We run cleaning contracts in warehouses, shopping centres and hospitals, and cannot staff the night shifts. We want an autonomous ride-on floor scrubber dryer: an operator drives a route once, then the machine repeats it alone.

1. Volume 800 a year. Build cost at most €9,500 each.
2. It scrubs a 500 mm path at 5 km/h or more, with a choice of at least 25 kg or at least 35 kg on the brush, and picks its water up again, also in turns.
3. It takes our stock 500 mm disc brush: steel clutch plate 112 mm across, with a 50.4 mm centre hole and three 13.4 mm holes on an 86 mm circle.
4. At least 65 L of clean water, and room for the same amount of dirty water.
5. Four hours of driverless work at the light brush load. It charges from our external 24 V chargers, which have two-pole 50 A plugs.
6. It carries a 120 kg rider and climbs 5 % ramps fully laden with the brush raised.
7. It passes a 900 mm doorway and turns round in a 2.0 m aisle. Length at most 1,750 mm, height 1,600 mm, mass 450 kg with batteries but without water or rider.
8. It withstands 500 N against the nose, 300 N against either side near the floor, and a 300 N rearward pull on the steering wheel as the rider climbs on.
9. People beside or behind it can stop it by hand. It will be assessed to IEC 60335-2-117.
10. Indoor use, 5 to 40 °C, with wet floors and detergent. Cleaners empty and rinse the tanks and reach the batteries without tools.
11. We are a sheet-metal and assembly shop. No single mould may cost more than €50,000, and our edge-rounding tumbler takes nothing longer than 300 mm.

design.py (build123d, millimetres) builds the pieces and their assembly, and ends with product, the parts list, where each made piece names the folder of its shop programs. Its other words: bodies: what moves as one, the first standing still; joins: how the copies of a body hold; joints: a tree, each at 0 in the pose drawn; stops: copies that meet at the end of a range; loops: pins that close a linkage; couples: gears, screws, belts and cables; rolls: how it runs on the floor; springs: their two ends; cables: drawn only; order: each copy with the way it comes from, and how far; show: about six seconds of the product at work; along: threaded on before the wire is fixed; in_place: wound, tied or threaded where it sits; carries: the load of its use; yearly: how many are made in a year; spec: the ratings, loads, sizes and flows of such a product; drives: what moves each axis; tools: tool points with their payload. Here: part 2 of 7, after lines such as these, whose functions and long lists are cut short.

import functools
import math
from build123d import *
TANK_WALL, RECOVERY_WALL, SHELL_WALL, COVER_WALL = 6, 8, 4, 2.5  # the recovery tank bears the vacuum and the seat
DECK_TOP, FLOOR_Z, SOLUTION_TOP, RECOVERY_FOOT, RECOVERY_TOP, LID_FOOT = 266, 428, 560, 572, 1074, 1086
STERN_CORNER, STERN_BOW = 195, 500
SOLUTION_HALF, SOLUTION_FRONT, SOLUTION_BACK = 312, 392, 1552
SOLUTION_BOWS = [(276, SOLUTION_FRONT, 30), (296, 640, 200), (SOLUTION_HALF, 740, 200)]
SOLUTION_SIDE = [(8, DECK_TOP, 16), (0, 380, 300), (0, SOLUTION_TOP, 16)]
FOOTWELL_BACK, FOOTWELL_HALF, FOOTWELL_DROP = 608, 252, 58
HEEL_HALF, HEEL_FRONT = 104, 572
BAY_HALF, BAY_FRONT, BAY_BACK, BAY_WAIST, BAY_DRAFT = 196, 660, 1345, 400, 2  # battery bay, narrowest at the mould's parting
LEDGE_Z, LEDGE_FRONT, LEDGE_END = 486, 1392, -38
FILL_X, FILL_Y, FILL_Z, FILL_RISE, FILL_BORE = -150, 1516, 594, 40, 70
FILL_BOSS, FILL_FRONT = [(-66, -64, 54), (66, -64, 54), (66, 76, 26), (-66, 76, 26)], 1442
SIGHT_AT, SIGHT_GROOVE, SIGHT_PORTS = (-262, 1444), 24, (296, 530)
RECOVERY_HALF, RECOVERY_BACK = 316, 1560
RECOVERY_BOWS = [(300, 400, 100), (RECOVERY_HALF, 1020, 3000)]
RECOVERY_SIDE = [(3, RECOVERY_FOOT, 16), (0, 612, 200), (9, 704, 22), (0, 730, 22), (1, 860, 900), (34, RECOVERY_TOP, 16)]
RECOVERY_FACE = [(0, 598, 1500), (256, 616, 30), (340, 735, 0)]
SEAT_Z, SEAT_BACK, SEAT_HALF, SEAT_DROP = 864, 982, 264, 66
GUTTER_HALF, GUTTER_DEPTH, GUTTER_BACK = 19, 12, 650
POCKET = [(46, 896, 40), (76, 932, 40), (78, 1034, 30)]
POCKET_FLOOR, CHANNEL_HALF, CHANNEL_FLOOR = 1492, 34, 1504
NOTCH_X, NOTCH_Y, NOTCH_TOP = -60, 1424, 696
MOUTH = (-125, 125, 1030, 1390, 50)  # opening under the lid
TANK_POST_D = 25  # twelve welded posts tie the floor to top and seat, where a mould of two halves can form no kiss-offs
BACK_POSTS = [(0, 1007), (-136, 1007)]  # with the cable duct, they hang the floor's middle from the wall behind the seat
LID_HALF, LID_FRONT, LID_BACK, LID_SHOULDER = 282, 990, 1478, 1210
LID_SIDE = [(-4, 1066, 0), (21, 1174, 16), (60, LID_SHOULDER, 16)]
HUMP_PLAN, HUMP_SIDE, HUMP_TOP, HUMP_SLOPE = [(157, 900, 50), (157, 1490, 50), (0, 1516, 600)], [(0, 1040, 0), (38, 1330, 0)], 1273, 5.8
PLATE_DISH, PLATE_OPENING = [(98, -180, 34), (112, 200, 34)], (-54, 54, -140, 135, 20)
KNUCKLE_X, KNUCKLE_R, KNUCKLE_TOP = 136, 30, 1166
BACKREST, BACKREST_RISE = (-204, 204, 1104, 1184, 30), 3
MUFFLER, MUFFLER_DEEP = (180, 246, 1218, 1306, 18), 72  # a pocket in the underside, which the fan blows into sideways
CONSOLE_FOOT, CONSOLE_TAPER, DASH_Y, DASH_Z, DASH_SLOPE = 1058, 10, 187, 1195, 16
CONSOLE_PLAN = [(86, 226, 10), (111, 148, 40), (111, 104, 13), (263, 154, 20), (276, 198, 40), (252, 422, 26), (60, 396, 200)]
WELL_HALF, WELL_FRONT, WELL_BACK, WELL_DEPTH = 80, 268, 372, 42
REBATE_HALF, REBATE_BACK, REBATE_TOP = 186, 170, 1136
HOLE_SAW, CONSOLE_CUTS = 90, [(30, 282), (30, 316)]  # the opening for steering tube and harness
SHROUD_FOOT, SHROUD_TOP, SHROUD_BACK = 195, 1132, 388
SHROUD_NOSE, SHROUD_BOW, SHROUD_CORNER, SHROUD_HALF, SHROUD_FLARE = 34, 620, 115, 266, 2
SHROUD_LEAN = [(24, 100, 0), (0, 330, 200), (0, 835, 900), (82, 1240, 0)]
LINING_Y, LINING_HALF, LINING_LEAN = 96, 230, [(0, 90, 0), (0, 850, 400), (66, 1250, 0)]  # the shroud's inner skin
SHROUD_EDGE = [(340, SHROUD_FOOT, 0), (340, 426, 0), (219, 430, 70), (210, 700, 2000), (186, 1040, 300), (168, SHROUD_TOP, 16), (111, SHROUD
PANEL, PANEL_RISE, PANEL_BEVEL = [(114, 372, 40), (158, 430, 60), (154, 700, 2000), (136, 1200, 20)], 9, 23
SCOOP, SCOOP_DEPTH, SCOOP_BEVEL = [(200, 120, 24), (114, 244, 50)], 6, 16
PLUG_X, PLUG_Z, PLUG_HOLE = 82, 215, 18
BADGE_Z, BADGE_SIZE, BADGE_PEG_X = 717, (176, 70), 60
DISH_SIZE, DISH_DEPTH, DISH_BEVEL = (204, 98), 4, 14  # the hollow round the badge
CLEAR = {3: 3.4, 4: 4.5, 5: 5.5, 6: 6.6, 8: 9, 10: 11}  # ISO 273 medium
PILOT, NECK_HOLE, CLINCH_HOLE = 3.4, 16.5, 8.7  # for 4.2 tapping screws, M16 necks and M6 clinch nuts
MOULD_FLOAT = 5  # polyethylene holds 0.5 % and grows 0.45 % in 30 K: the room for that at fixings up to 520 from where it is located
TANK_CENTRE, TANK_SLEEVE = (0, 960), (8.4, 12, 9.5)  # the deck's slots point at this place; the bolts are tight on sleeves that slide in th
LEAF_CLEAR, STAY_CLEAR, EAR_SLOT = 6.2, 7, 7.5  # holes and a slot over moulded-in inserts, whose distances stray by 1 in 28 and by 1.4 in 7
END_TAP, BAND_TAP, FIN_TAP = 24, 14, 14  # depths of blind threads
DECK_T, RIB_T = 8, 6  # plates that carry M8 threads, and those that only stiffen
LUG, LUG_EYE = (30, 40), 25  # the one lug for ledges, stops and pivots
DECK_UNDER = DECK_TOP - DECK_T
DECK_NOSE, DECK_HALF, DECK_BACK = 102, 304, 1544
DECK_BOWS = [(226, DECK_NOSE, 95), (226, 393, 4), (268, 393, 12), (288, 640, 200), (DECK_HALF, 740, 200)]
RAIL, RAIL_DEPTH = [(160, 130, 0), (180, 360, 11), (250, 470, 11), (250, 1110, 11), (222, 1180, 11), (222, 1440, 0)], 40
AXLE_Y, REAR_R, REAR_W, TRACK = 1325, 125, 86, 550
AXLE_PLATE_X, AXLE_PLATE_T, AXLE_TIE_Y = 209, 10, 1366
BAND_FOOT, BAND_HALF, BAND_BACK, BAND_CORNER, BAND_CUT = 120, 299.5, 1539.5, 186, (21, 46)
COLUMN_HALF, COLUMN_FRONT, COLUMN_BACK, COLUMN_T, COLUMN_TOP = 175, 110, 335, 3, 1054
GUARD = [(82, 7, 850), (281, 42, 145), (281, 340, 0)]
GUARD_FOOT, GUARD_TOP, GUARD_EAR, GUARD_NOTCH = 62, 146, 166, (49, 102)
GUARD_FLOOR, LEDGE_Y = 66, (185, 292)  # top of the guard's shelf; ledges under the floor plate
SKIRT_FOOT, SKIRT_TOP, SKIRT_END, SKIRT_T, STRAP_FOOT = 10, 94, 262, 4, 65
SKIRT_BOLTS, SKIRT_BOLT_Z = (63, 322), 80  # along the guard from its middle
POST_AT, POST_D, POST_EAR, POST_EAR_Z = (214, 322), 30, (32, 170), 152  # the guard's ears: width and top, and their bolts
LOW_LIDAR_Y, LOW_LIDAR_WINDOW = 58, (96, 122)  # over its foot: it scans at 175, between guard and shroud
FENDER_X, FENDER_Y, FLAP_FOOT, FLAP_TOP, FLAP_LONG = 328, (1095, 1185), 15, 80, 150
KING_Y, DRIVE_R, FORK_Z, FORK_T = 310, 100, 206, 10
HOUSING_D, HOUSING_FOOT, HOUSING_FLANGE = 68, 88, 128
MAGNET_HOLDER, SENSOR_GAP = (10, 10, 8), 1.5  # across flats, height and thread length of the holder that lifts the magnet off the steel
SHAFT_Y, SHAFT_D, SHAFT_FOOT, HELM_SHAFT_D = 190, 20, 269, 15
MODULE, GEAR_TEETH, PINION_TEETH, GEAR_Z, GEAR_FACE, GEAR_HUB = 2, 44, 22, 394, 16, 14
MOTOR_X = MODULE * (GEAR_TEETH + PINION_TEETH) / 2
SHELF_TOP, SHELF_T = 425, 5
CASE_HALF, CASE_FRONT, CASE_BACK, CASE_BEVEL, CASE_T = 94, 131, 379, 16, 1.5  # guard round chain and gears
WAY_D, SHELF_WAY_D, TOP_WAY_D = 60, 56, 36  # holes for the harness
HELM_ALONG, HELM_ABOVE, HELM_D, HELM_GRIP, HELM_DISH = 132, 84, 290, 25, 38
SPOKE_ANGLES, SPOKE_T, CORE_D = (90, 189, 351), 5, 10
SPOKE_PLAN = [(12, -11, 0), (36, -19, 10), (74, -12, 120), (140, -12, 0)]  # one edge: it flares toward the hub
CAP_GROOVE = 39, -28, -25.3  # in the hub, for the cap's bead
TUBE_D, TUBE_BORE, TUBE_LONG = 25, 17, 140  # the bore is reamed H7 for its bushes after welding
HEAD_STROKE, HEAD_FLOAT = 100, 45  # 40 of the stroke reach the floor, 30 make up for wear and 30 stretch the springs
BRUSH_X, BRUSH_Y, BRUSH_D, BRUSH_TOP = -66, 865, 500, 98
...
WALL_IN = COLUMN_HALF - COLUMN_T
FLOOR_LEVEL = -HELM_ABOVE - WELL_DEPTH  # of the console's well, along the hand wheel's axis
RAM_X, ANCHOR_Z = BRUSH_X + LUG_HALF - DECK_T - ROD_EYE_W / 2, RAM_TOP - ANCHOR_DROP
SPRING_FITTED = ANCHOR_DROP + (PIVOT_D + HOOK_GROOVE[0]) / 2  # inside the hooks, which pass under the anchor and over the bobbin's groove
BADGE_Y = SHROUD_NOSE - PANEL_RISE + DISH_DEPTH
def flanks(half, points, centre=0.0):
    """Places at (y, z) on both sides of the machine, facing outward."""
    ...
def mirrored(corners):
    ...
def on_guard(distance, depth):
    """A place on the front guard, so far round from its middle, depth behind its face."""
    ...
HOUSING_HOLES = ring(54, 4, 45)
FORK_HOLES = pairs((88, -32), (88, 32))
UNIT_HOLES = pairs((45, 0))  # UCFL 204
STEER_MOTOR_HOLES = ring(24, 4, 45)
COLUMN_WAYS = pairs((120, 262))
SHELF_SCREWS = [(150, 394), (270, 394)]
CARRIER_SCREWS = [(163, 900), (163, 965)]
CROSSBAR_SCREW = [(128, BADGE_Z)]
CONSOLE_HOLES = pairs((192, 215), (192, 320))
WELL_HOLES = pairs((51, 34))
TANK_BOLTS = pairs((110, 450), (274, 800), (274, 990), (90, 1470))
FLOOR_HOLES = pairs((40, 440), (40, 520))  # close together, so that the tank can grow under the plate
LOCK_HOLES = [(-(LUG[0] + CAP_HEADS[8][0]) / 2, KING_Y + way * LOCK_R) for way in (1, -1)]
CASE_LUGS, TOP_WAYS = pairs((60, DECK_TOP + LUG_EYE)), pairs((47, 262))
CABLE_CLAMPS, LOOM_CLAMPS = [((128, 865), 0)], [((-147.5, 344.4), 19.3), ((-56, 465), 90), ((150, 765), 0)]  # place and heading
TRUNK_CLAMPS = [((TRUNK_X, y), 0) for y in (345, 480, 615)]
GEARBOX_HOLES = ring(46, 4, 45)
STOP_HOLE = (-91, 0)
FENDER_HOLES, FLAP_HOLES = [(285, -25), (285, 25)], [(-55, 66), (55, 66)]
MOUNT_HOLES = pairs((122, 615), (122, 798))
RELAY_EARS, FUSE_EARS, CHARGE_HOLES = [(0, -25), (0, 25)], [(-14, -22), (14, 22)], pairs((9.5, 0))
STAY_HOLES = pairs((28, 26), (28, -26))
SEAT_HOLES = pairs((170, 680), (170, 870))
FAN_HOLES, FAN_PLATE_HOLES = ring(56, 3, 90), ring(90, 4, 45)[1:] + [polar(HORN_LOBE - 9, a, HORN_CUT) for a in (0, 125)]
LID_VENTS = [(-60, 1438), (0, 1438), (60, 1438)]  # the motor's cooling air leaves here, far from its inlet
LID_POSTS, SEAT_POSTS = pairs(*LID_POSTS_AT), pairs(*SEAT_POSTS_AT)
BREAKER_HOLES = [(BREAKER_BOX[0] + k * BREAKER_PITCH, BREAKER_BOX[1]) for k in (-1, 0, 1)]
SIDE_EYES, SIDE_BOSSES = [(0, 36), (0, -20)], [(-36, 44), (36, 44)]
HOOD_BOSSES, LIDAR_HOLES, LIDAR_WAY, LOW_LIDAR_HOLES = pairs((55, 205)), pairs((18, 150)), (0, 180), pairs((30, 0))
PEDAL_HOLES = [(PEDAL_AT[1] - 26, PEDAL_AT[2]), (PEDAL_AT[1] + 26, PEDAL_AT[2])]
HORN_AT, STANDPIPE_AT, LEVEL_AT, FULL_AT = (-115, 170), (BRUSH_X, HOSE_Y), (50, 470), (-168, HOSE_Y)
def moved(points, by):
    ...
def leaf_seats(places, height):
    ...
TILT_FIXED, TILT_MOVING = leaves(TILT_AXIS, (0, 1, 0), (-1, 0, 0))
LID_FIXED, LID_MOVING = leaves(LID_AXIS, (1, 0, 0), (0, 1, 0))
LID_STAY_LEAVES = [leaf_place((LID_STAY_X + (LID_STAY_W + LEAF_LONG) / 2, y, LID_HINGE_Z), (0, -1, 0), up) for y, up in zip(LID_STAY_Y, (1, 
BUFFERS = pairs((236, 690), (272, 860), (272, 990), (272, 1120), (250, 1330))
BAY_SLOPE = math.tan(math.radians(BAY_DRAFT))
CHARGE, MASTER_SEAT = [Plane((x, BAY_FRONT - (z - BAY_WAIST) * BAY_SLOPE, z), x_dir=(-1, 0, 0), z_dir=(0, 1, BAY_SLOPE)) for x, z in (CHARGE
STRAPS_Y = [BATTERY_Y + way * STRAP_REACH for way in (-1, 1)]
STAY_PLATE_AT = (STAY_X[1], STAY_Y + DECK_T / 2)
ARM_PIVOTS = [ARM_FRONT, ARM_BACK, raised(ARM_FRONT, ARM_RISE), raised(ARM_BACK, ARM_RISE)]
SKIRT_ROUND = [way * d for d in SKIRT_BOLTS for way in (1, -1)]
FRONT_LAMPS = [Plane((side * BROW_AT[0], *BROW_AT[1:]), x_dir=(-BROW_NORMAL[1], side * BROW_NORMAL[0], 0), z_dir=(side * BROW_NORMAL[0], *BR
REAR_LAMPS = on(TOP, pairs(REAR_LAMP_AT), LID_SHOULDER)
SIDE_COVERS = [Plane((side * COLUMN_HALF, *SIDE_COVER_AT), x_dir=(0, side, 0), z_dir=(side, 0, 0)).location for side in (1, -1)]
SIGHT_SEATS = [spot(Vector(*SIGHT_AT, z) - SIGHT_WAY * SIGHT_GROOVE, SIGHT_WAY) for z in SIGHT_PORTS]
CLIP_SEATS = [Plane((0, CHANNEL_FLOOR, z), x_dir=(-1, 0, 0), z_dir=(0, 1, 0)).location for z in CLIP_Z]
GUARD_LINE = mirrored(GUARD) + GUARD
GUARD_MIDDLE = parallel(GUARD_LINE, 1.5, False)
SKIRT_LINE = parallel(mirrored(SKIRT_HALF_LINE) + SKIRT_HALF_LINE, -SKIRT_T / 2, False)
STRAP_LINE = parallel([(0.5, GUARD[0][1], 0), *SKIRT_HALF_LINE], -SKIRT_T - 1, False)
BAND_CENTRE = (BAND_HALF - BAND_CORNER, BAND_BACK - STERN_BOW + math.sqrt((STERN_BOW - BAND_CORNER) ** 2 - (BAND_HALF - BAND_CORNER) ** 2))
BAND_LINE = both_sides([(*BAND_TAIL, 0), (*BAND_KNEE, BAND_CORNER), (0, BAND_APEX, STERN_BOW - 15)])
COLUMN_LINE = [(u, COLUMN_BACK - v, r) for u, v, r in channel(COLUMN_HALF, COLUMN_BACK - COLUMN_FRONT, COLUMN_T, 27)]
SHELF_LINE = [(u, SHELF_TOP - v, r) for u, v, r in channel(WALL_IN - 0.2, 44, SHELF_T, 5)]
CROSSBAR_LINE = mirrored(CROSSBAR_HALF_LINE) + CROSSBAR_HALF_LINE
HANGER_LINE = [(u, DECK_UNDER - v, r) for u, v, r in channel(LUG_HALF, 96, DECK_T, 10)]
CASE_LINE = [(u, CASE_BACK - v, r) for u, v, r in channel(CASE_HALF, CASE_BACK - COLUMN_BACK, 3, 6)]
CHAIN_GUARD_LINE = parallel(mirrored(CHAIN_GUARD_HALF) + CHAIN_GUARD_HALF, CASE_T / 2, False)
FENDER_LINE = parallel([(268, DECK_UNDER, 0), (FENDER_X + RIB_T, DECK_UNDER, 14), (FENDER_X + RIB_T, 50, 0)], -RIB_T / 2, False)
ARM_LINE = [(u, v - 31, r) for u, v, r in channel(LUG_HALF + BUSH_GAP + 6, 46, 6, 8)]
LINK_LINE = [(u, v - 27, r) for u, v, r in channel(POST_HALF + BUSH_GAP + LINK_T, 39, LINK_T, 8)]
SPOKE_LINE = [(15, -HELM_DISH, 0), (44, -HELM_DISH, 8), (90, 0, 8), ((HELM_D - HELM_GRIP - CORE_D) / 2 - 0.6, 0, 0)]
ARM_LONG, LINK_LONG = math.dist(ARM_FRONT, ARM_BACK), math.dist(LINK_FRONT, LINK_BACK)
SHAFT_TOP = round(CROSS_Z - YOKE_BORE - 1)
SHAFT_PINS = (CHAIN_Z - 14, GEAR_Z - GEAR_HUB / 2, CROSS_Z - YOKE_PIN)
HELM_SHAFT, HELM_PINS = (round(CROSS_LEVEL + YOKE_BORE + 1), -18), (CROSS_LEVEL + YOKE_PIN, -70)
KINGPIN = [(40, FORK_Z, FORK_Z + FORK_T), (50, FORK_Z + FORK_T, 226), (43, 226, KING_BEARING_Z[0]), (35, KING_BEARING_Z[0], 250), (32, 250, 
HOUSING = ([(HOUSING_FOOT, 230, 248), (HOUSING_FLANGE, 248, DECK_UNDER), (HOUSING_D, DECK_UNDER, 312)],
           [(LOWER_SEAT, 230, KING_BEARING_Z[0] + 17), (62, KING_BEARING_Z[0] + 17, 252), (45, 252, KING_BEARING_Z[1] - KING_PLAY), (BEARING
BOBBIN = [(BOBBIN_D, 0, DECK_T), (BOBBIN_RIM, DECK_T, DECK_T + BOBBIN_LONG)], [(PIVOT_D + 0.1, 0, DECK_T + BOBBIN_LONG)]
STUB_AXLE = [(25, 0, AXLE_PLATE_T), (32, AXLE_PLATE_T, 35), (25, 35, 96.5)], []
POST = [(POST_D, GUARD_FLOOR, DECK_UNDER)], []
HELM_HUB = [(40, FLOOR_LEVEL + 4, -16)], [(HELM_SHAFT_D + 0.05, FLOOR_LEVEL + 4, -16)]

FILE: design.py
GEAR = [(34, -GEAR_HUB, 0), (MODULE * (GEAR_TEETH + 2), 0, GEAR_FACE)], [(SHAFT_D, -GEAR_HUB, GEAR_FACE)]
PINION = [(30, -GEAR_HUB, 0), (MODULE * (PINION_TEETH + 2), 0, GEAR_FACE)], [(14, -GEAR_HUB, GEAR_FACE)]


# ---------------------------------------------------------------- rotomoulded bodies; w is the depth under the skin
def step_cut(floor, back, half, drop, radius, w):
    """The room over a ledge and before its back wall, falling away at both sides."""
    plan = oblong(back - 900, back, floor, floor + 900, radius)
    wall = [(-drop * 1.4, -half - 70, 0), (0, -half, 24), (0, half, 24), (-drop * 1.4, half + 70, 0)]
    return walled(plan, wall, -w, SIDE)


@functools.cache
def solution_body(w):
    with BuildPart() as boss:
        add(walled(FILL_BOSS, [(-6, -170, 0), (0, 0, 14)], w, FILL))
        split(bisect_by=FRONT.offset(-FILL_FRONT - w), keep=Keep.BOTTOM)
        fillet([e for e in creases(boss.part) if e.bounding_box().max.Z > SOLUTION_TOP - 30], 12 - w)
    with BuildPart() as body:
        add(walled(both_sides(SOLUTION_BOWS + stern(SOLUTION_HALF, SOLUTION_BACK)), SOLUTION_SIDE, w))
        add(step_cut(FLOOR_Z, FOOTWELL_BACK, FOOTWELL_HALF, FOOTWELL_DROP, 14, w), mode=Mode.SUBTRACT)
        fillet(creases(body.part), 12 - w)
        add(walled([(LEDGE_END, LEDGE_Z, 85), (500, LEDGE_Z, 30), (500, 800, 30), (LEDGE_END, 800, 30)], [(0, -1700, 0), (0, -LEDGE_FRONT, 14)], -w, FRONT), mode=Mode.SUBTRACT)
        fillet(creases(body.part), 13 - w)
        add(boss.part)
        add(walled(both_sides([(HEEL_HALF, HEEL_FRONT, 24), (HEEL_HALF + 50, HEEL_FRONT + 70, 16)]), [(0, 400, 0), (0, SOLUTION_TOP - 22, 12)], w))
        fillet(creases(body.part), 4 + w)
        add(walled(oblong(-BAY_HALF, BAY_HALF, BAY_FRONT, BAY_BACK, 12), [(-abs(z - BAY_WAIST) * BAY_SLOPE, z, r) for z, r in ((200, 0), (BAY_WAIST, 200), (700, 0))], -w), mode=Mode.SUBTRACT)
        disc(2 * (SIGHT_GROOVE + w), 200, 700, SIGHT_AT, Mode.SUBTRACT)
        fillet(creases(body.part), 9 - w)
        add(bosses(SOLUTION_INSERTS, w), mode=Mode.SUBTRACT)
    return body.part


@functools.cache
def recovery_body(w):
    with BuildPart() as body:
        add(walled(both_sides(RECOVERY_BOWS + stern(RECOVERY_HALF, RECOVERY_BACK)), RECOVERY_SIDE, w))
        add(prism(both_sides(RECOVERY_FACE + [(340, 1700, 0)]), 400, 1200, w), mode=Mode.INTERSECT)
        fillet(creases(body.part), 14 - w)
        add(step_cut(SEAT_Z, SEAT_BACK, SEAT_HALF, SEAT_DROP, 70, w), mode=Mode.SUBTRACT)
        fillet(creases(body.part), 12 - w)
        add(walled(oblong(-GUTTER_HALF - 2, GUTTER_HALF + 2, SEAT_Z - GUTTER_DEPTH, SEAT_Z + 60, GUTTER_HALF + 1), [(0, -GUTTER_BACK, 16), (0, -500, 0)], -w, FRONT), mode=Mode.SUBTRACT)
        fillet(creases(body.part), 11 - w)
        add(walled(oblong(-HEEL_HALF - 12, HEEL_HALF + 12, RECOVERY_FOOT + 20, SEAT_Z - 40, 40), [(-16, -HEEL_FRONT - 60, 0), (24, -HEEL_FRONT - 8, 12)], w, FRONT))
        fillet(creases(body.part), 4 + w)
        add(walled(both_sides(POCKET), [(-30, -1590, 0), (14, -POCKET_FLOOR, 10)], -w, FRONT), mode=Mode.SUBTRACT)
        fillet(creases(body.part), 14 - w)
        add(walled(oblong(-CHANNEL_HALF, CHANNEL_HALF, CHANNEL_FLOOR, 1700, 22), [(0, 400, 0), (0, 960, 0)], -w), mode=Mode.SUBTRACT)
        add(walled(oblong(-500, NOTCH_X, 400, NOTCH_TOP, 16), [(0, -1700, 0), (0, -NOTCH_Y, 12)], -w, FRONT), mode=Mode.SUBTRACT)
        fillet(creases(body.part), 12 - w)
        add(bosses(RECOVERY_INSERTS, w, 0.8), mode=Mode.SUBTRACT)
    return body.part


@functools.cache
def lid_body(w):
    with BuildPart() as hump:
        add(walled(both_sides(HUMP_PLAN), HUMP_SIDE, w))
        split(bisect_by=leaning((0, LID_FRONT + 10, HUMP_TOP), HUMP_SLOPE).offset(-w), keep=Keep.BOTTOM)
        fillet(hump.faces().sort_by(Axis.Z)[-1].edges(), 13 - w)
    with BuildPart() as knuckle:  # the harness turns up inside it
        disc(2 * (KNUCKLE_R - w), LID_FOOT + 16 + w, KNUCKLE_TOP - w, (KNUCKLE_X, LID_FRONT + 8))
        fillet(knuckle.edges().filter_by(GeomType.CIRCLE), 16 - w)
    with BuildPart() as body:
        add(walled(both_sides([(LID_HALF, 800, 100)] + stern(LID_HALF, LID_BACK, 165, 460)), LID_SIDE, w))
        add(hump.part)
        fillet([e for e in creases(body.part) if e.bounding_box().max.Z > LID_FOOT], 5 + w)
        add(prism(oblong(LID_FRONT, 1700, LID_FOOT, 1400, 12), -400, 400, w, SIDE), mode=Mode.INTERSECT)
        fillet(creases(body.part), 9 - w)
        add(walled(oblong(*BACKREST), [(-12, -LID_FRONT - 30, 0), (-12, -LID_FRONT - 10, 0), (14, BACKREST_RISE - LID_FRONT, 12)], w, FRONT))
        add(knuckle.part)
        fillet(creases(body.part), 2 + w)
        add(walled(oblong(*MUFFLER), [(0, LID_FOOT - 10, 0), (3, LID_FOOT + MUFFLER_DEEP, 10)], -w), mode=Mode.SUBTRACT)
        fillet([e for e in creases(body.part) if e.center().X > MUFFLER[0] - 10 and MUFFLER[2] - 10 < e.center().Y < MUFFLER[3] + 10], 9 - w)
        add(walled(both_sides(PLATE_DISH), [(12, 0, 10), (-36, 40, 0)], -w, PLATE), mode=Mode.SUBTRACT)
        add(bosses(LID_INSERTS, w, 0.8), mode=Mode.SUBTRACT)
    return body.part


def console_plan(z):
    """Toward the foot, the pods' outer corners draw in along their front faces."""
    inner, outer = CONSOLE_PLAN[2:4]
    heading, shift = math.degrees(math.atan2(inner[1] - outer[1], inner[0] - outer[0])), CONSOLE_TAPER * (DASH_Z - z) / (DASH_Z - CONSOLE_FOOT)
    return both_sides([(*polar(shift * (u >= outer[0]), heading, (u, v)), r) for u, v, r in CONSOLE_PLAN])


@functools.cache
def console_body(w):
    floor = [(y, DASH_Z - WELL_DEPTH / DASH.z_dir.Z - (y - DASH_Y) * math.tan(math.radians(DASH_SLOPE)), 14) for y in (WELL_FRONT, WELL_BACK)]
    well = [*floor, (WELL_BACK, 900, 14), (600, 900, 14), (600, 1300, 14), (WELL_FRONT - 50, 1300, 14)]
    with BuildPart() as body:
        add(Solid.make_loft([Pos(0, 0, z) * Wire(run(console_plan(z), w)) for z in (CONSOLE_FOOT + w, 1300)], ruled=True))
        split(bisect_by=DASH.offset(-w), keep=Keep.BOTTOM)
        for lamp in FRONT_LAMPS:
            split(bisect_by=Plane(lamp).offset(-w), keep=Keep.BOTTOM)
        fillet([e for e in creases(body.part) if abs((e % 0.5).X) > 0.3 and e.length > 100 and e.bounding_box().min.Z > 1185 and e.center().Y < 200], 14 - w)
        fillet(creases(body.part), 9 - w)
        add(walled(well, [(0, -WELL_HALF, 10), (0, WELL_HALF, 10)], -w, SIDE), mode=Mode.SUBTRACT)
        fillet(creases(body.part), 8 - w)
        add(walled(both_sides([(REBATE_HALF + 22, 980, 20), (REBATE_HALF - 10, REBATE_TOP, 16)]), [(0, -REBATE_BACK, 10), (0, 0, 0)], -w, FRONT), mode=Mode.SUBTRACT)
        fillet(creases(body.part), 6.5 - w)
        add(bosses(CONSOLE_INSERTS, w, 0.8), mode=Mode.SUBTRACT)
    return body.part


def flared(half, y):
    return half + 500 * math.tan(math.radians(SHROUD_FLARE)), y + 500, 100


@functools.cache
def shroud_form(depth):
    """All that lies behind the shroud's face, and deeper than depth."""
    (_, corner_y, _), (_, apex, _) = stern(SHROUD_HALF, 0, SHROUD_CORNER, SHROUD_BOW)
    return walled(both_sides([(0, SHROUD_NOSE - apex, SHROUD_BOW), (SHROUD_HALF, SHROUD_NOSE - corner_y, SHROUD_CORNER), flared(SHROUD_HALF, SHROUD_NOSE - corner_y)]), SHROUD_LEAN, depth)


def shroud_lining(depth):
    return walled(both_sides([(LINING_HALF, LINING_Y, 100), flared(LINING_HALF, LINING_Y)]), LINING_LEAN, -depth)


def on_shroud(x, z, depth=0):
    point, normal = min(shroud_form(depth).find_intersection_points(Axis((x, -100, z), (0, 1, 0))), key=lambda hit: hit[0].Y)
    return spot(point, normal if normal.Y < 0 else -normal)


def plug_seats():
    return [on_shroud(side * PLUG_X, PLUG_Z, SCOOP_DEPTH) for side in (1, -1)]


def relief(rims, rise, base=0):
    """A bevelled patch that follows the shroud's face: it stands on the outer rim, at a depth of base, and rises to the inner one."""
    laid = [Wire([Edge.make_spline([on_shroud(p.X, p.Y, base).position + Vector(0, depth) for p in e.positions([k / 4 for k in range(5)])]) for e in rim]) for rim, depth in zip(rims, (0.25 * rise, -1.25 * rise))]
    flat = [Pos(0, SHROUD_NOSE + 40 + math.copysign(150, way * rise), 0) * (FRONT * Wire(rim)) for rim, way in zip(rims, (1, -1))]
    return Solid.make_loft([flat[0], *laid, flat[1]], ruled=True)


@functools.cache
def shroud_reliefs():
    """The raised panel, the scoop at its foot and the badge's dish."""
    panel, scoop = [[run(both_sides(corners), 0.75 * bevel * way) for way in (-1, 1)] for corners, bevel in ((PANEL, PANEL_BEVEL), (SCOOP, SCOOP_BEVEL))]
    dish = [[Edge.make_ellipse(*[size / 2 - 0.75 * DISH_BEVEL * way for size in DISH_SIZE], Plane((0, BADGE_Z, 0)), a, a + 60) for a in range(0, 360, 60)] for way in (-1, 1)]
    return relief(panel, PANEL_RISE), relief(scoop, -SCOOP_DEPTH), relief(dish, -DISH_DEPTH, -PANEL_RISE)


@functools.cache
def shroud_body(w):
    panel, scoop, dish = [Pos(0, 1.08 * w, 0) * patch for patch in shroud_reliefs()]
    with BuildPart() as body:
        add(shroud_form(w))
        add(panel & shroud_form(w - PANEL_RISE))
        fillet(creases(body.part, most=45), 20)
        add(scoop - shroud_form(w + SCOOP_DEPTH), mode=Mode.SUBTRACT)
        add(dish - shroud_form(w - PANEL_RISE + DISH_DEPTH), mode=Mode.SUBTRACT)
        fillet(creases(body.part, most=45), 12)
        add(shroud_lining(w), mode=Mode.SUBTRACT)
        add(prism(oblong(-400, 400, -100, SHROUD_BACK), 0, 1400, w), mode=Mode.INTERSECT)
        add(prism(both_sides(SHROUD_EDGE), -600, 100, w, FRONT), mode=Mode.INTERSECT)
        fillet(creases(body.part, 45), 8 - w)
    return body.part


def pod_opening(side):
    corners = [(u, v, 24) for u, v, _ in parallel(POD_PANEL, 7)]
    return corners if side > 0 else mirrored(corners)


def under(points, level):
    return on(TOP, points, level, True)


# Inserts are screwed into the moulds, and the wall grows round them as blind bosses: places and thread
SOLUTION_INSERTS = [(under(TANK_BOLTS, DECK_TOP), 8), (on(TOP, FLOOR_HOLES, FLOOR_Z) + leaf_seats(TILT_FIXED, 0), 5), (on(CHARGE, CHARGE_HOLES) + on(MASTER_SEAT, CHARGE_HOLES), 4)]
RECOVERY_INSERTS = [(leaf_seats(TILT_MOVING + LID_FIXED + LID_STAY_LEAVES[:1], 0) + on(TOP, SEAT_HOLES, SEAT_Z) + under(moved(STAY_HOLES, STAY_PLATE_AT), RECOVERY_FOOT) + CLIP_SEATS, 5)]
LID_INSERTS = [(leaf_seats(LID_MOVING + LID_STAY_LEAVES[1:], 0) + under(moved(FAN_PLATE_HOLES, (0, FAN_Y)), LID_FOOT), 5), (on(PLATE, pairs(*SWITCH_SCREWS)), 4)]
CONSOLE_INSERTS = [(under(CONSOLE_HOLES, CONSOLE_FOOT), 6), (on(DASH, pairs(*POD_SCREWS)), 4)]

def insert_section(d):
    outside, long, end, _ = INSERTS[d]
    return [(0, -long), (outside / 2, -long, end), (outside / 2, end + 1 - long), (outside / 2 - INSERT_WAIST, -2), (outside / 2, 0), (0, 0)]


def bosses(inserts, w, flare=1):
    """The inserts, with a wall of w round them that is a little thicker than elsewhere and flares at its root."""
    def section(d):
        outside, long, end, _ = INSERTS[d]
        if not w:
            return outline([*insert_section(d)[:-1], (outside / 2, 1), (0, 1)])
        skin = 1.06 * w
        side, top, root = outside / 2 + skin, long + skin, w + flare + 1
        return (outline([(0, -top), (side, -top, end + skin), (side, 1), (0, 1)]) + outline([(0, -root), (side - 1, -root), (side + root, 1), (0, 1)])).face()
    return [place * Solid.revolve(FRONT * section(d), 360, Axis.Z) for places, d in inserts for place in places]


def solution_holes():
    """Places, diameter and depth of what is drilled into the tank."""
    return [(on(TOP, BUFFERS, SOLUTION_TOP), 8, 8), (under([OUTLET_AT, LEVEL_AT], DECK_TOP), FEED_BORE + 10, 8), (under([DUMP_AT], DECK_TOP), DUMP_BORE + 10, 8), (SIGHT_SEATS, SIGHT_HOLE, 9), ([FILL.location], FILL_BORE, 8)]


def recovery_holes():
    holes = [(under([STANDPIPE_AT, DRAIN_AT], RECOVERY_FOOT), STANDPIPE_D), (under([FULL_AT], RECOVERY_FOOT), 20), (under([DUCT_AT], RECOVERY_FOOT) + on(TOP, [DUCT_AT], RECOVERY_TOP), DUCT_D),
             (under(LID_POSTS + BACK_POSTS + SEAT_POSTS, RECOVERY_FOOT) + on(TOP, LID_POSTS + BACK_POSTS, RECOVERY_TOP) + on(TOP, SEAT_POSTS, SEAT_Z), TANK_POST_D)]
    return [(places, d, RECOVERY_WALL + 2) for places, d in holes]


def lid_holes():
    return [(REAR_LAMPS, LAMP_HOLE, 8), (under(LID_VENTS, LID_FOOT), 22, 8), (under([DUCT_AT], LID_FOOT), DUCT_BORE, 8), (under([LID_CLAMP_AT], LID_FOOT), 8, 8),
            (on(SIDE, [(EXHAUST[3], LID_FOOT + EXHAUST[1])], MUFFLER[0] + 2), EXHAUST[4], 12), (under([(COOLING[3], FAN_Y)], LID_FOOT), COOLING[4], 8),
            (under(moved([*ring(*FAN_CUTS), HORN_CUT], (0, FAN_Y)), LID_FOOT), HOLE_SAW, 8), ([spot((KNUCKLE_X, LID_FRONT - 14, LID_FOOT + 18), (0, 0, -1))], 5, 12)]


def console_holes():
    return [(FRONT_LAMPS, LAMP_HOLE, 7), (on(HELM, WELL_HOLES, FLOOR_LEVEL), CLEAR[8], 7), (on(HELM, [(0, 0)], FLOOR_LEVEL), 25, 7), (under(pairs(*CONSOLE_CUTS), CONSOLE_FOOT), HOLE_SAW, 7)]


def shroud_holes():
    return [(plug_seats() + on(FRONT, [(0, BADGE_Z)], -BADGE_Y), PLUG_HOLE, 7), (on(FRONT, pairs((BADGE_PEG_X, BADGE_Z)), -BADGE_Y), PEG_HOLE, 12),
            (on(FRONT, [*pairs((PLUG_X, PLUG_Z)), (0, BADGE_Z)], -LINING_Y, True), CLEAR[6], 7)]


def make_solution_tank():
    with BuildPart() as tank:
        add(solution_body(0))
        add(solution_body(TANK_WALL), mode=Mode.SUBTRACT)
        for holes in solution_holes():
            drill(*holes, above=2)
    return tank.part


def make_recovery_tank():
    with BuildPart() as tank:
        add(recovery_body(0))
        add(recovery_body(RECOVERY_WALL), mode=Mode.SUBTRACT)
        block(*MOUTH[:4], RECOVERY_TOP - 8, RECOVERY_TOP + 2, MOUTH[4], Mode.SUBTRACT)
        for holes in recovery_holes():
            drill(*holes, above=2)
    return tank.part


def make_lid():
    with BuildPart() as lid:
        add(lid_body(0))
        add(lid_body(TANK_WALL), mode=Mode.SUBTRACT)
        block(*PLATE_OPENING[:4], -8, 2, PLATE_OPENING[4], Mode.SUBTRACT, PLATE)
        for holes in lid_holes():
            drill(*holes, above=2)
    return lid.part


def make_console():
    with BuildPart() as console:
        add(console_body(0))
        add(console_body(SHELL_WALL), mode=Mode.SUBTRACT)
        add([prism(pod_opening(side), -7, 2, at=DASH) for side in (1, -1)], mode=Mode.SUBTRACT)
        for holes in console_holes():
            drill(*holes, above=2)
    return console.part


def make_shroud():
    with BuildPart() as shroud:
        add(shroud_body(0))
        add(shroud_body(SHELL_WALL), mode=Mode.SUBTRACT)
        for holes in shroud_holes():
            drill(*holes, above=2)
    return shroud.part


# ---------------------------------------------------------------- frame
def make_deck():
    with BuildPart() as deck:
        with BuildSketch(TOP.offset(DECK_UNDER)):
            add(outline(both_sides(DECK_BOWS + stern(DECK_HALF, DECK_BACK, STERN_CORNER - 8, STERN_BOW - 8))))
            add(outline(oblong(RAM_X - EYE_W / 2, RAM_X + EYE_W / 2, RAM_Y - 34, RAM_Y + 28, 4)), mode=Mode.SUBTRACT)
            add([outline(oblong(x - 4, x + 4, y - 15, y + 15, 2)) for x, y in pairs(*[(STRAP_X + 4, y) for y in STRAPS_Y])], mode=Mode.SUBTRACT)
            add(outline(oblong(BRUSH_X - 54, BRUSH_X + 54, 1240, 1338, 20)), mode=Mode.SUBTRACT)  # suction hose
            add(outline(oblong(STAY_X[0] - 12, STAY_X[0] + 12, STAY_Y - 58, STAY_Y - 10, 6)), mode=Mode.SUBTRACT)  # drains the bay, and reaches the stay's pin
            punch([(0, KING_Y)], HOUSING_D + 0.4)
            punch(COLUMN_WAYS + [HARNESS_AT], WAY_D)
            punch([OUTLET_AT, LEVEL_AT], FEED_BORE + 20 + 2 * MOULD_FLOAT)
            punch([DUMP_AT], DUMP_BORE + 20 + 2 * MOULD_FLOAT)
            punch(pairs(POST_AT) + moved(UNIT_HOLES, (0, SHAFT_Y)), CLEAR[10])
            with Locations(*[Location((x, y), math.degrees(math.atan2(y - TANK_CENTRE[1], x - TANK_CENTRE[0]))) for x, y in TANK_BOLTS]):
                SlotOverall(TANK_SLEEVE[1] + 1 + 2 * MOULD_FLOAT, TANK_SLEEVE[1] + 1, mode=Mode.SUBTRACT)
            punch(moved(HOUSING_HOLES, (0, KING_Y)) + LOCK_HOLES, 8)
            punch([(side * u, y + v) for side, y in zip((1, -1), FENDER_Y) for u, v in FENDER_HOLES], 6)
            punch(moved(RELAY_EARS, CONTACTOR_AT) + moved(FUSE_EARS, FUSE_AT) + moved(FUSE_EARS, CHARGE_FUSE_AT), 5)
            punch([at for at, _ in CABLE_CLAMPS + LOOM_CLAMPS + TRUNK_CLAMPS], 5)
        extrude(amount=DECK_T)
    return deck.part


def make_rail():
    with BuildPart() as rail:
        strip(RAIL, RIB_T, -RAIL_DEPTH / 2, RAIL_DEPTH / 2)
    return rail.part


def make_axle_plate():
    with BuildPart() as plate:
        with BuildSketch():
            add(outline([(-38, -30, 24), (58, -30, 12), (104, DECK_UNDER - REAR_R, 0), (-120, DECK_UNDER - REAR_R, 0)]))
            punch([(0, 0)], 25.3)
            punch([(-20, 68)], 44)
        extrude(amount=AXLE_PLATE_T)
    return plate.part


def make_axle_tie():
    with BuildPart() as tie:
        with BuildSketch():
            add(outline(oblong(-AXLE_PLATE_X, AXLE_PLATE_X, REAR_R, DECK_UNDER)))
            punch(pairs((110, 195)), 60)
        extrude(amount=RIB_T)
    return tie.part


def make_stub_axle():
    with BuildPart() as axle:
        spun(stepped(*STUB_AXLE))
        drill([Pos(0, 0, STUB_AXLE[0][-1][2])], 10, END_TAP)
    return axle.part


def make_rear_band():
    with BuildPart() as band:
        strip(BAND_LINE, 3, BAND_FOOT, DECK_UNDER)
        sector = outline([polar(100, -20), polar(260, -20), polar(260, BAND_CUT[1]), polar(100, BAND_CUT[1])])
        wheel_room = Pos(*BAND_CENTRE, BAND_FOOT - 1) * Solid.extrude_linear_with_rotation(sector, (0, 0, 0), (0, 0, DECK_UNDER - BAND_FOOT + 2), BAND_CUT[0] - BAND_CUT[1])
        add([wheel_room, wheel_room.mirror(SIDE)], mode=Mode.SUBTRACT)
    return band.part


def make_nose_plate():
    with BuildPart() as plate:
        with BuildSketch():
            add(outline(oblong(-100, 100, 200, DECK_TOP + 8, 8)))
            punch(pairs((PLUG_X, PLUG_Z)), 6)
        extrude(amount=DECK_NOSE - LINING_Y)
    return plate.part


def make_column():
    with BuildPart() as column:
        strip(COLUMN_LINE, COLUMN_T, DECK_TOP, COLUMN_TOP)
        add(prism([(90, 830), (COLUMN_FRONT, 830), (152, COLUMN_TOP), (152, 1100), (90, 1100)], -200, 200, at=SIDE), mode=Mode.SUBTRACT)
        block(-90, 90, 200, 404, -400, -300, 16, Mode.SUBTRACT, FRONT)  # the chain wheel's window
        drill(flanks(COLUMN_HALF, SHELF_SCREWS + CARRIER_SCREWS + CROSSBAR_SCREW), CLEAR[6], 4)
        drill([cover * Pos(*at) for cover in SIDE_COVERS for at in SIDE_EYES], NECK_HOLE, 4)
        drill([cover * Pos(*at) for cover in SIDE_COVERS for at in SIDE_BOSSES], CLEAR[4], 4)
        drill(flanks(COLUMN_HALF, PEDAL_HOLES)[2:], CLEAR[6], 4)
        drill(flanks(COLUMN_HALF, [PEDAL_AT[1:]])[1:], 12, 4)
        drill(on(MOUNT, MOUNT_HOLES), 5, 4)
        drill(on(MOUNT, BREAKER_HOLES), BREAKER_NECK + 1, 4)
    return column.part


def make_column_top():
    through = HELM.origin.Y + (COLUMN_TOP + 2 - HELM.origin.Z) * math.tan(math.radians(DASH_SLOPE))
    with BuildPart() as top:
        with BuildSketch(TOP.offset(COLUMN_TOP)):
            add(outline(oblong(-204, 204, 200, COLUMN_BACK + 6, 12)))
            with Locations((0, through)):
                SlotOverall(TUBE_D + 2.6, TUBE_D + 0.2, 90, mode=Mode.SUBTRACT)
            punch(TOP_WAYS, TOP_WAY_D)
            punch(CONSOLE_HOLES, CLEAR[8])  # the moulding floats in them
        extrude(amount=CONSOLE_FOOT - COLUMN_TOP)
    return top.part


def make_steering_tube():
    with BuildPart() as tube:
        disc(TUBE_D, -TUBE_LONG, 0)
        disc(TUBE_BORE, -TUBE_LONG, 0, mode=Mode.SUBTRACT)
    return tube.part


def make_tube_flange():
    with BuildPart() as flange:
        with BuildSketch():
            add(outline(both_sides([(26, -20, 12), (64, 24, 8), (64, 46, 8)])))
            punch([(0, 0)], TUBE_D + 0.3)
            punch(WELL_HOLES, 8)
        extrude(amount=DECK_T)
    return flange.part


def make_tower():
    with BuildPart() as tower:
        with BuildSketch():
            add(outline(both_sides([(31, DECK_TOP, 0), (20, RAM_TOP + HEAD_FLOAT + 20, 12)])))
            with Locations((0, RAM_TOP + HEAD_FLOAT / 2)):
                SlotOverall(HEAD_FLOAT + BOBBIN_D, BOBBIN_D + 0.4, 90, mode=Mode.SUBTRACT)
            punch([(0, ANCHOR_Z)], 8)
        extrude(amount=DECK_T)
    return tower.part


def make_bobbin():
    with BuildPart() as bobbin:
        spun(stepped(*BOBBIN))
        spun(oblong(HOOK_GROOVE[0] / 2, BOBBIN_RIM, *HOOK_GROOVE[1:]), Mode.SUBTRACT)
    return bobbin.part


def make_pressure_spring():
    with BuildPart() as spring:
        disc(SPRING_D, 0, SPRING_FITTED)
        disc(SPRING_D - 2 * SPRING_WIRE, 0, SPRING_FITTED, mode=Mode.SUBTRACT)
    return spring.part


def make_battery_stop():
    with BuildPart() as stop:
        with BuildSketch():
            add(outline(both_sides([(STOP_HALF, 0, 0), (STOP_HALF, LUG[1], 10)])))
        extrude(amount=STOP_T)
    return stop.part


def make_lug():
    with BuildPart() as lug:
        with BuildSketch():
            add(outline(both_sides([(LUG[0] / 2, 0, 0), (LUG[0] / 2, LUG[1], 2)])))
            punch([(0, LUG_EYE)], 8)
        extrude(amount=DECK_T)
    return lug.part


def make_chain_case():
    with BuildPart() as case:
        strip(CASE_LINE, 3, DECK_TOP, FLOOR_Z - 4)
    return case.part


def make_chain_guard():
    with BuildPart() as guard:
        strip(CHAIN_GUARD_LINE, CASE_T, DECK_TOP + 9, SHELF_TOP - SHELF_T - 3)
        drill(on(FRONT, CASE_LUGS, CASE_T - CASE_FRONT), CLEAR[8], 3)
    return guard.part


def make_stay_plate():
    with BuildPart() as plate:
        with BuildSketch():
            RectangleRounded(76, 72, 8)
            punch(STAY_HOLES, STAY_CLEAR)
        extrude(amount=STAY_PLATE_T)
    return plate.part


def make_crossbar():
    with BuildPart() as bar:
        strip(CROSSBAR_LINE, 4, BADGE_Z - 14, BADGE_Z + 14)
        drill(flanks(WALL_IN, CROSSBAR_SCREW) + on(FRONT, [(0, BADGE_Z)], -LINING_Y), CLINCH_HOLE, 6)
    return bar.part


def make_floor_plate():
    with BuildPart() as plate:
        with BuildSketch(TOP.offset(FLOOR_Z)):
            add(outline(both_sides([(COLUMN_HALF + 2, COLUMN_BACK + 2, 32), (COLUMN_HALF + 2, 118, 4), (226, 160, 40), (226, 394, 4), (244, 394, 6), (244, 588, 10),
                                    (HEEL_HALF + 24, 588, 6), (HEEL_HALF + 6, HEEL_FRONT - 7, 30)])))
            punch(FLOOR_HOLES, CLEAR[5])
        extrude(amount=FLOOR_T)
        with Locations(*on(TOP, FLOOR_HOLES, FLOOR_Z + FLOOR_T)):
            CounterSinkHole(CLEAR[5] / 2, 5.6, FLOOR_T, 90)
    return plate.part


def make_floor_mat():
    rows = [(534 - k * STUD_PITCH / 2, k % 2) for k in range(7)]
    studs = [(STUD_PITCH * (n + 0.5 * (not odd)), y) for y, odd in rows for n in range(-4 + odd, 4)] + pairs((3 * STUD_PITCH, 534 + STUD_PITCH / 2))
    with BuildPart() as mat:
        add(prism(both_sides([(226, COLUMN_BACK + 3, 8), (226, 394, 4), (244, 394, 6), (244, 588, 10), (HEEL_HALF + 24, 588, 6), (HEEL_HALF + 6, HEEL_FRONT - 7, 30)]), 0, MAT_T))
        with Locations(*on(TOP, studs, MAT_T)):
            Cone(STUD_D / 2, STUD_D / 2 - 1, STUD_H, align=(Align.CENTER, Align.CENTER, Align.MIN))
    return mat.part


def tray_form(w):
    half, long = BATTERY[0] + 9, BATTERY[1] + 9
    return walled(oblong(-half, half, -long, long, 14), [(0, 0, 7), (-3, TRAY_H + 20, 0)], w)


def make_battery_tray():
    with BuildPart() as tray:
        add(tray_form(0))
        add(tray_form(TRAY_T), mode=Mode.SUBTRACT)
        split(bisect_by=TOP.offset(TRAY_H), keep=Keep.BOTTOM)
    return tray.part


def hinge_leaf(heel):
    with BuildPart() as leaf:
        with BuildSketch():
            Circle(6)
            add(outline([(0, -6, 0), (LEAF_REACH, -6, 1), (LEAF_REACH, LEAF_T - 6, 1), (0, LEAF_T - 6, 0)]))
            if heel:  # ends the opening
                add(outline([(0, -3, 0), (0, 3, 0), (-18, 5, 2), (-18, 0, 2)]))
            punch([(0, 0)], LEAF_BORE)
        extrude(amount=LEAF_LONG / 2, both=True)
        drill(leaf_seats([Pos()], LEAF_T), LEAF_CLEAR, LEAF_T + 1)
    return leaf.part


def make_tilt_leaf():
    return hinge_leaf(False)


def make_lid_leaf():
    return hinge_leaf(True)


# ---------------------------------------------------------------- guards
def square_holes(distances, depth):
    with Locations(*[on_guard(d, depth) for d in distances]):
        Box(8.8, 8.8, 10, mode=Mode.SUBTRACT)  # DIN 603 M8 neck


def make_front_guard():
    end, (notch, notch_foot) = GUARD[2][1], GUARD_NOTCH
    with BuildPart() as guard:
        strip(GUARD_MIDDLE, 3, GUARD_FOOT, GUARD_EAR)
        add(prism([(-10, GUARD_TOP), (end - 90, GUARD_TOP, 20), (end - 45, GUARD_EAR + 1), (-10, GUARD_EAR + 1)], -300, 300, at=SIDE), mode=Mode.SUBTRACT)
        add(prism(both_sides([(notch, notch_foot, 8), (notch, GUARD_TOP + 0.5, 0), (notch, 200, 0)]), -30, 10, at=FRONT), mode=Mode.SUBTRACT)
        square_holes(SKIRT_ROUND, 1.5)
    return guard.part


def make_guard_shelf():
    rim = parallel(GUARD_LINE, 3, False)[3:]
    with BuildPart() as shelf:
        with BuildSketch(TOP.offset(GUARD_FLOOR - DECK_T)):
            add(outline(both_sides(rim)))
            punch([(0, KING_Y)], 396)  # the drive's sweep
            punch(pairs(POST_AT), CLEAR[10])
            punch(moved(LOW_LIDAR_HOLES, (0, LOW_LIDAR_Y)), CLEAR[4])
        extrude(amount=DECK_T)
    return shelf.part


def make_guard_post():
    with BuildPart() as post:
        spun(stepped(*POST, lead=1))
        drill([spot((0, 0, POST[0][0][1]), (0, 0, -1)), Pos(0, 0, DECK_UNDER)], 10, END_TAP)
        drill(on(SIDE, [(0, POST_EAR_Z)], POST_D / 2), 8, POST_D)
    return post.part


def make_guard_ear():
    wide, top = POST_EAR
    with BuildPart() as ear:
        with BuildSketch():
            add(outline(both_sides([(wide / 2, GUARD_FLOOR, 0), (wide / 2, top, 12)])))
            punch([(0, POST_EAR_Z)], CLEAR[8])
        extrude(amount=RIB_T)
    return ear.part


def make_skirt():
    with BuildPart() as skirt:
        strip(SKIRT_LINE, SKIRT_T, SKIRT_FOOT, SKIRT_TOP)
        square_holes(SKIRT_ROUND, -SKIRT_T / 2)
    return skirt.part


def make_skirt_strap():
    with BuildPart() as strap:
        strip(STRAP_LINE, 2, STRAP_FOOT, 2 * SKIRT_BOLT_Z - STRAP_FOOT)
        square_holes(SKIRT_BOLTS, -SKIRT_T - 1)
    return strap.part


def make_side_guard():
    with BuildPart() as guard:
        strip(FENDER_LINE, RIB_T, -FLAP_LONG / 2, FLAP_LONG / 2, FRONT)
        add(prism(both_sides([(FLAP_LONG / 2, 50, 6), (FLAP_LONG / 2, 96, 20), (42, 200, 40), (42, 280, 0)]), 200, 400, at=SIDE), mode=Mode.INTERSECT)
        drill(on(TOP, FENDER_HOLES, DECK_UNDER), CLEAR[6], RIB_T + 1)
        drill(on(SIDE, FLAP_HOLES, FENDER_X + RIB_T), 6, RIB_T + 1)
    return guard.part


def make_side_flap():
    with BuildPart() as flap:
        with BuildSketch():
            add(outline(oblong(-FLAP_LONG / 2, FLAP_LONG / 2, FLAP_FOOT, FLAP_TOP, 6)))
            punch(FLAP_HOLES, CLEAR[6])
        extrude(amount=SKIRT_T)
    return flap.part


# ---------------------------------------------------------------- steering
def make_kingpin():
    wide, middle, long, floor = KING_KEY
    with BuildPart() as pin:
        spun(stepped(*KINGPIN))
        block(-wide / 2, wide / 2, middle - long / 2, middle + long / 2, floor, 14, wide / 2, Mode.SUBTRACT, FRONT)
        drill([Pos(0, 0, KINGPIN[0][-1][2])], 6, MAGNET_HOLDER[2] + 2)
    return pin.part


def make_fork_plate():
    with BuildPart() as plate:
        with BuildSketch(TOP.offset(FORK_Z)):
            RectangleRounded(212, 100, 16)
            add(outline(oblong(FORK_TAB_AT[0] - TAB_HALF, FORK_TAB_AT[0] + TAB_HALF, 0, FORK_TAB_AT[1] + TAB_HALF, TAB_HALF - 1)))
            punch([FORK_TAB_AT], 5)
            punch([(0, 0)], KINGPIN[0][0][0] + 0.3)
            punch(FORK_HOLES, CLEAR[10])
        extrude(amount=FORK_T)
    return plate.part


def make_kingpin_housing():
    with BuildPart() as housing:
        spun(stepped(*HOUSING))
        drill(on(TOP, HOUSING_HOLES, DECK_UNDER), CLEAR[8], 10)
    return housing.part

def make_steering_shelf():
    with BuildPart() as shelf:
        strip(SHELF_LINE, SHELF_T, -COLUMN_BACK + 5, -124, FRONT)
        add(prism(both_sides([(180, 100, 0), (180, 300, 0), (140, 300, 6), (140, 340, 0)]), 300, 500), mode=Mode.INTERSECT)
        drill(on(TOP, [(MOTOR_X, SHAFT_Y)], SHELF_TOP), 35.4, 6)
        drill(on(TOP, [(0, SHAFT_Y)], SHELF_TOP), SHAFT_D + 4, 6)
        drill(on(TOP, COLUMN_WAYS, SHELF_TOP), SHELF_WAY_D, 6)
        drill(on(TOP, [(0, KING_Y)], SHELF_TOP), NECK_HOLE, 6)
        drill(on(TOP, moved(STEER_MOTOR_HOLES, (MOTOR_X, SHAFT_Y)), SHELF_TOP), CLEAR[5], 6)
        drill(on(TOP, [(v, SHAFT_Y + u) for u, v in UNIT_HOLES], SHELF_TOP), CLEAR[10], 6)
        drill(on(TOP, [HORN_AT], SHELF_TOP), CLEAR[6], 6)
        drill(flanks(WALL_IN, SHELF_SCREWS), CLINCH_HOLE, 7)
    return shelf.part


def cross_holes(levels):
    drill([spot((0, -25, z), (0, -1, 0)) for z in levels], 5, 50)  # ISO 8752 spring pins


def make_steering_shaft():
    with BuildPart() as shaft:
        disc(SHAFT_D, SHAFT_FOOT, SHAFT_TOP)
        cross_holes(SHAFT_PINS)
    return shaft.part


def make_helm_shaft():
    with BuildPart() as shaft:
        disc(HELM_SHAFT_D, *HELM_SHAFT)
        cross_holes(HELM_PINS)
    return shaft.part


def involute_wheel(teeth):
    pitch = MODULE * teeth / 2
    base, root, tip = pitch * math.cos(math.radians(20)), pitch - 1.25 * MODULE, pitch + MODULE
    roll = lambda r: math.tan(math.acos(min(base / r, 1))) - math.acos(min(base / r, 1))
    half = lambda r: math.degrees((math.pi * MODULE / 2 - BACKLASH) / (2 * pitch) + roll(pitch) - roll(r))
    radii, edges = [root + (tip - root) * k / 6 for k in range(7)], []
    for angle in [360 * k / teeth for k in range(teeth)]:
        rising, falling = [[polar(r, angle + way * half(r)) for r in radii] for way in (-1, 1)]
        edges += [Edge.make_spline(rising), Edge.make_line(rising[-1], falling[-1]), Edge.make_spline(falling[::-1]), Edge.make_line(falling[0], polar(root, angle + 360 / teeth - half(root)))]
    return Face(Wire(edges))


def spur_gear(sizes, teeth):
    (hub, low, _), _ = sizes[0]
    with BuildPart() as gear:
        extrude(involute_wheel(teeth), GEAR_FACE)
        disc(hub, low, 0)
        disc(sizes[1][0][0], low, GEAR_FACE, mode=Mode.SUBTRACT)
        cross_holes([low / 2])
    return gear.part


def make_steering_gear():
    return spur_gear(GEAR, GEAR_TEETH)


def make_steering_pinion():
    return spur_gear(PINION, PINION_TEETH)


def make_helm_hub():
    with BuildPart() as hub:
        spun(stepped(*HELM_HUB))
        spun(oblong(CAP_GROOVE[0] / 2, 21, *CAP_GROOVE[1:]), Mode.SUBTRACT)
        cross_holes(HELM_PINS[1:])
    return hub.part


def make_helm_spoke():
    with BuildPart() as spoke:
        strip(SPOKE_LINE, SPOKE_T, -20, 20, FRONT)
        add(prism(SPOKE_PLAN + [(u, -v, r) for u, v, r in reversed(SPOKE_PLAN)], -60, 10), mode=Mode.INTERSECT)
        disc(HELM_HUB[0][0][0], -60, 0, mode=Mode.SUBTRACT)
    return spoke.part


def hoop(d):
    return Solid.revolve(SIDE * Pos((HELM_GRIP - HELM_D) / 2, 0) * Face(Wire.make_circle(d / 2)), 360, Axis.Z)


def make_helm_core():
    with BuildPart() as core:
        add(hoop(CORE_D))
    return core.part


def helm_grip():
    with BuildPart() as grip:
        add(hoop(HELM_GRIP))
        add([Rot(0, 0, a) * prism(oblong(-16, 16, -7, 7, 5), 102, 129, at=SIDE) for a in SPOKE_ANGLES])
    return grip.part


def helm_armature():
    return make_helm_core() + [Rot(0, 0, a) * make_helm_spoke() for a in SPOKE_ANGLES]


def make_helm_rim():
    with BuildPart() as rim:
        add(helm_grip())
        add(make_helm_core(), mode=Mode.SUBTRACT)
        add([Rot(0, 0, a) * make_helm_spoke() for a in SPOKE_ANGLES], mode=Mode.SUBTRACT)
    return rim.part


def cap_form(w):
    with BuildPart() as form:
        spun([(0, -35 - w), (39 - w, -35 - w), (39 - w, -33), (37 - w, -24 - w / 2, 5 - w), (30 - w / 2, -12 - w, 5 - w), (0, -12 - w)])
    return form.part


def make_helm_cap():
    _, low, high = CAP_GROOVE
    with BuildPart() as cap:
        add(cap_form(0))
        add(cap_form(COVER_WALL), mode=Mode.SUBTRACT)
        spun([(20.25, low + 0.1), (21.4, low + 0.1), (21.6, -13.5), (19.2, -13.5), (19.3, -16), (20.03, -16), (20.13, high + 0.2), (19.64, high - 0.4), (19.66, high - 1.1)])
        spun([(19, -12.5), (22, -12.5), (21.5, -11), (19.5, -11)])
        slot = prism([(-1.3, low), (1.3, low), (1, -16), (-1, -16)], -23, 23, at=FRONT)
        add([Rot(0, 0, 60 * k) * slot for k in range(3)], mode=Mode.SUBTRACT)  # six fingers snap into the hub's groove
    return cap.part


# ---------------------------------------------------------------- scrub head
def make_hanger():
    with BuildPart() as hanger:
        strip(HANGER_LINE, DECK_T, -22, 22, FRONT)
        drill(flanks(LUG_HALF, [(0, z) for _, z in ARM_PIVOTS[::2]]), 8, DECK_T + 1)
    return hanger.part


def lift_arm(line, t, long, high, web):
    """Two links and the web that ties them, folded from one blank."""
    with BuildPart() as arm:
        strip(line, t, -long - high / 2, high / 2, FRONT)
        with BuildSketch(SIDE):
            add(outline(oblong(-high / 2, long + high / 2, -high / 2, high / 2, high / 2)))
            add(outline(oblong(*web, -50, 0)))
            punch([(0, 0), (long, 0)], BUSH_D)
        extrude(amount=200, both=True, mode=Mode.INTERSECT)
    return arm.part


def make_lift_arm():
    return lift_arm(ARM_LINE, 6, ARM_LONG, 28, (42, 70))


def make_squeegee_link():
    return lift_arm(LINK_LINE, LINK_T, LINK_LONG, LINK_HIGH, LINK_WEB)


def make_head_plate():
    with BuildPart() as plate:
        with BuildSketch(TOP.offset(HEAD_PLATE_Z)):
            add(outline(both_sides([(LUG_HALF, -56, 4), (LUG_HALF, 44, 10), (60, 66, 10)])))
            punch([(0, 0)], 50.4)
            punch(GEARBOX_HOLES, CLEAR[8])
            punch([STOP_HOLE], 8)
        extrude(amount=DECK_T)
    return plate.part


def head_lug(with_eye):
    foot, y, z = HEAD_PLATE_Z + DECK_T, ARM_BACK[0] - BRUSH_Y, ARM_BACK[1]
    eye = [(y - 16, RAM_FOOT + 16, 8), (RAM_Y - BRUSH_Y - 15, RAM_FOOT + 16, 14), (RAM_Y - BRUSH_Y - 15, RAM_FOOT - 16, 14)] if with_eye else []
    with BuildPart() as lug:
        with BuildSketch():
            add(outline([(y - 16, foot, 0), (40, foot, 0), (40, foot + 14, 6), (y + 12, z + ARM_RISE + 16, 14), (y - 16, z + ARM_RISE + 16, 14), *eye]))
            punch([(y, z), (y, z + ARM_RISE)] + [(RAM_Y - BRUSH_Y, RAM_FOOT)] * with_eye, 8)
        extrude(amount=DECK_T)
    return lug.part


def make_left_lug():
    return head_lug(True)


def make_right_lug():
    return head_lug(False)
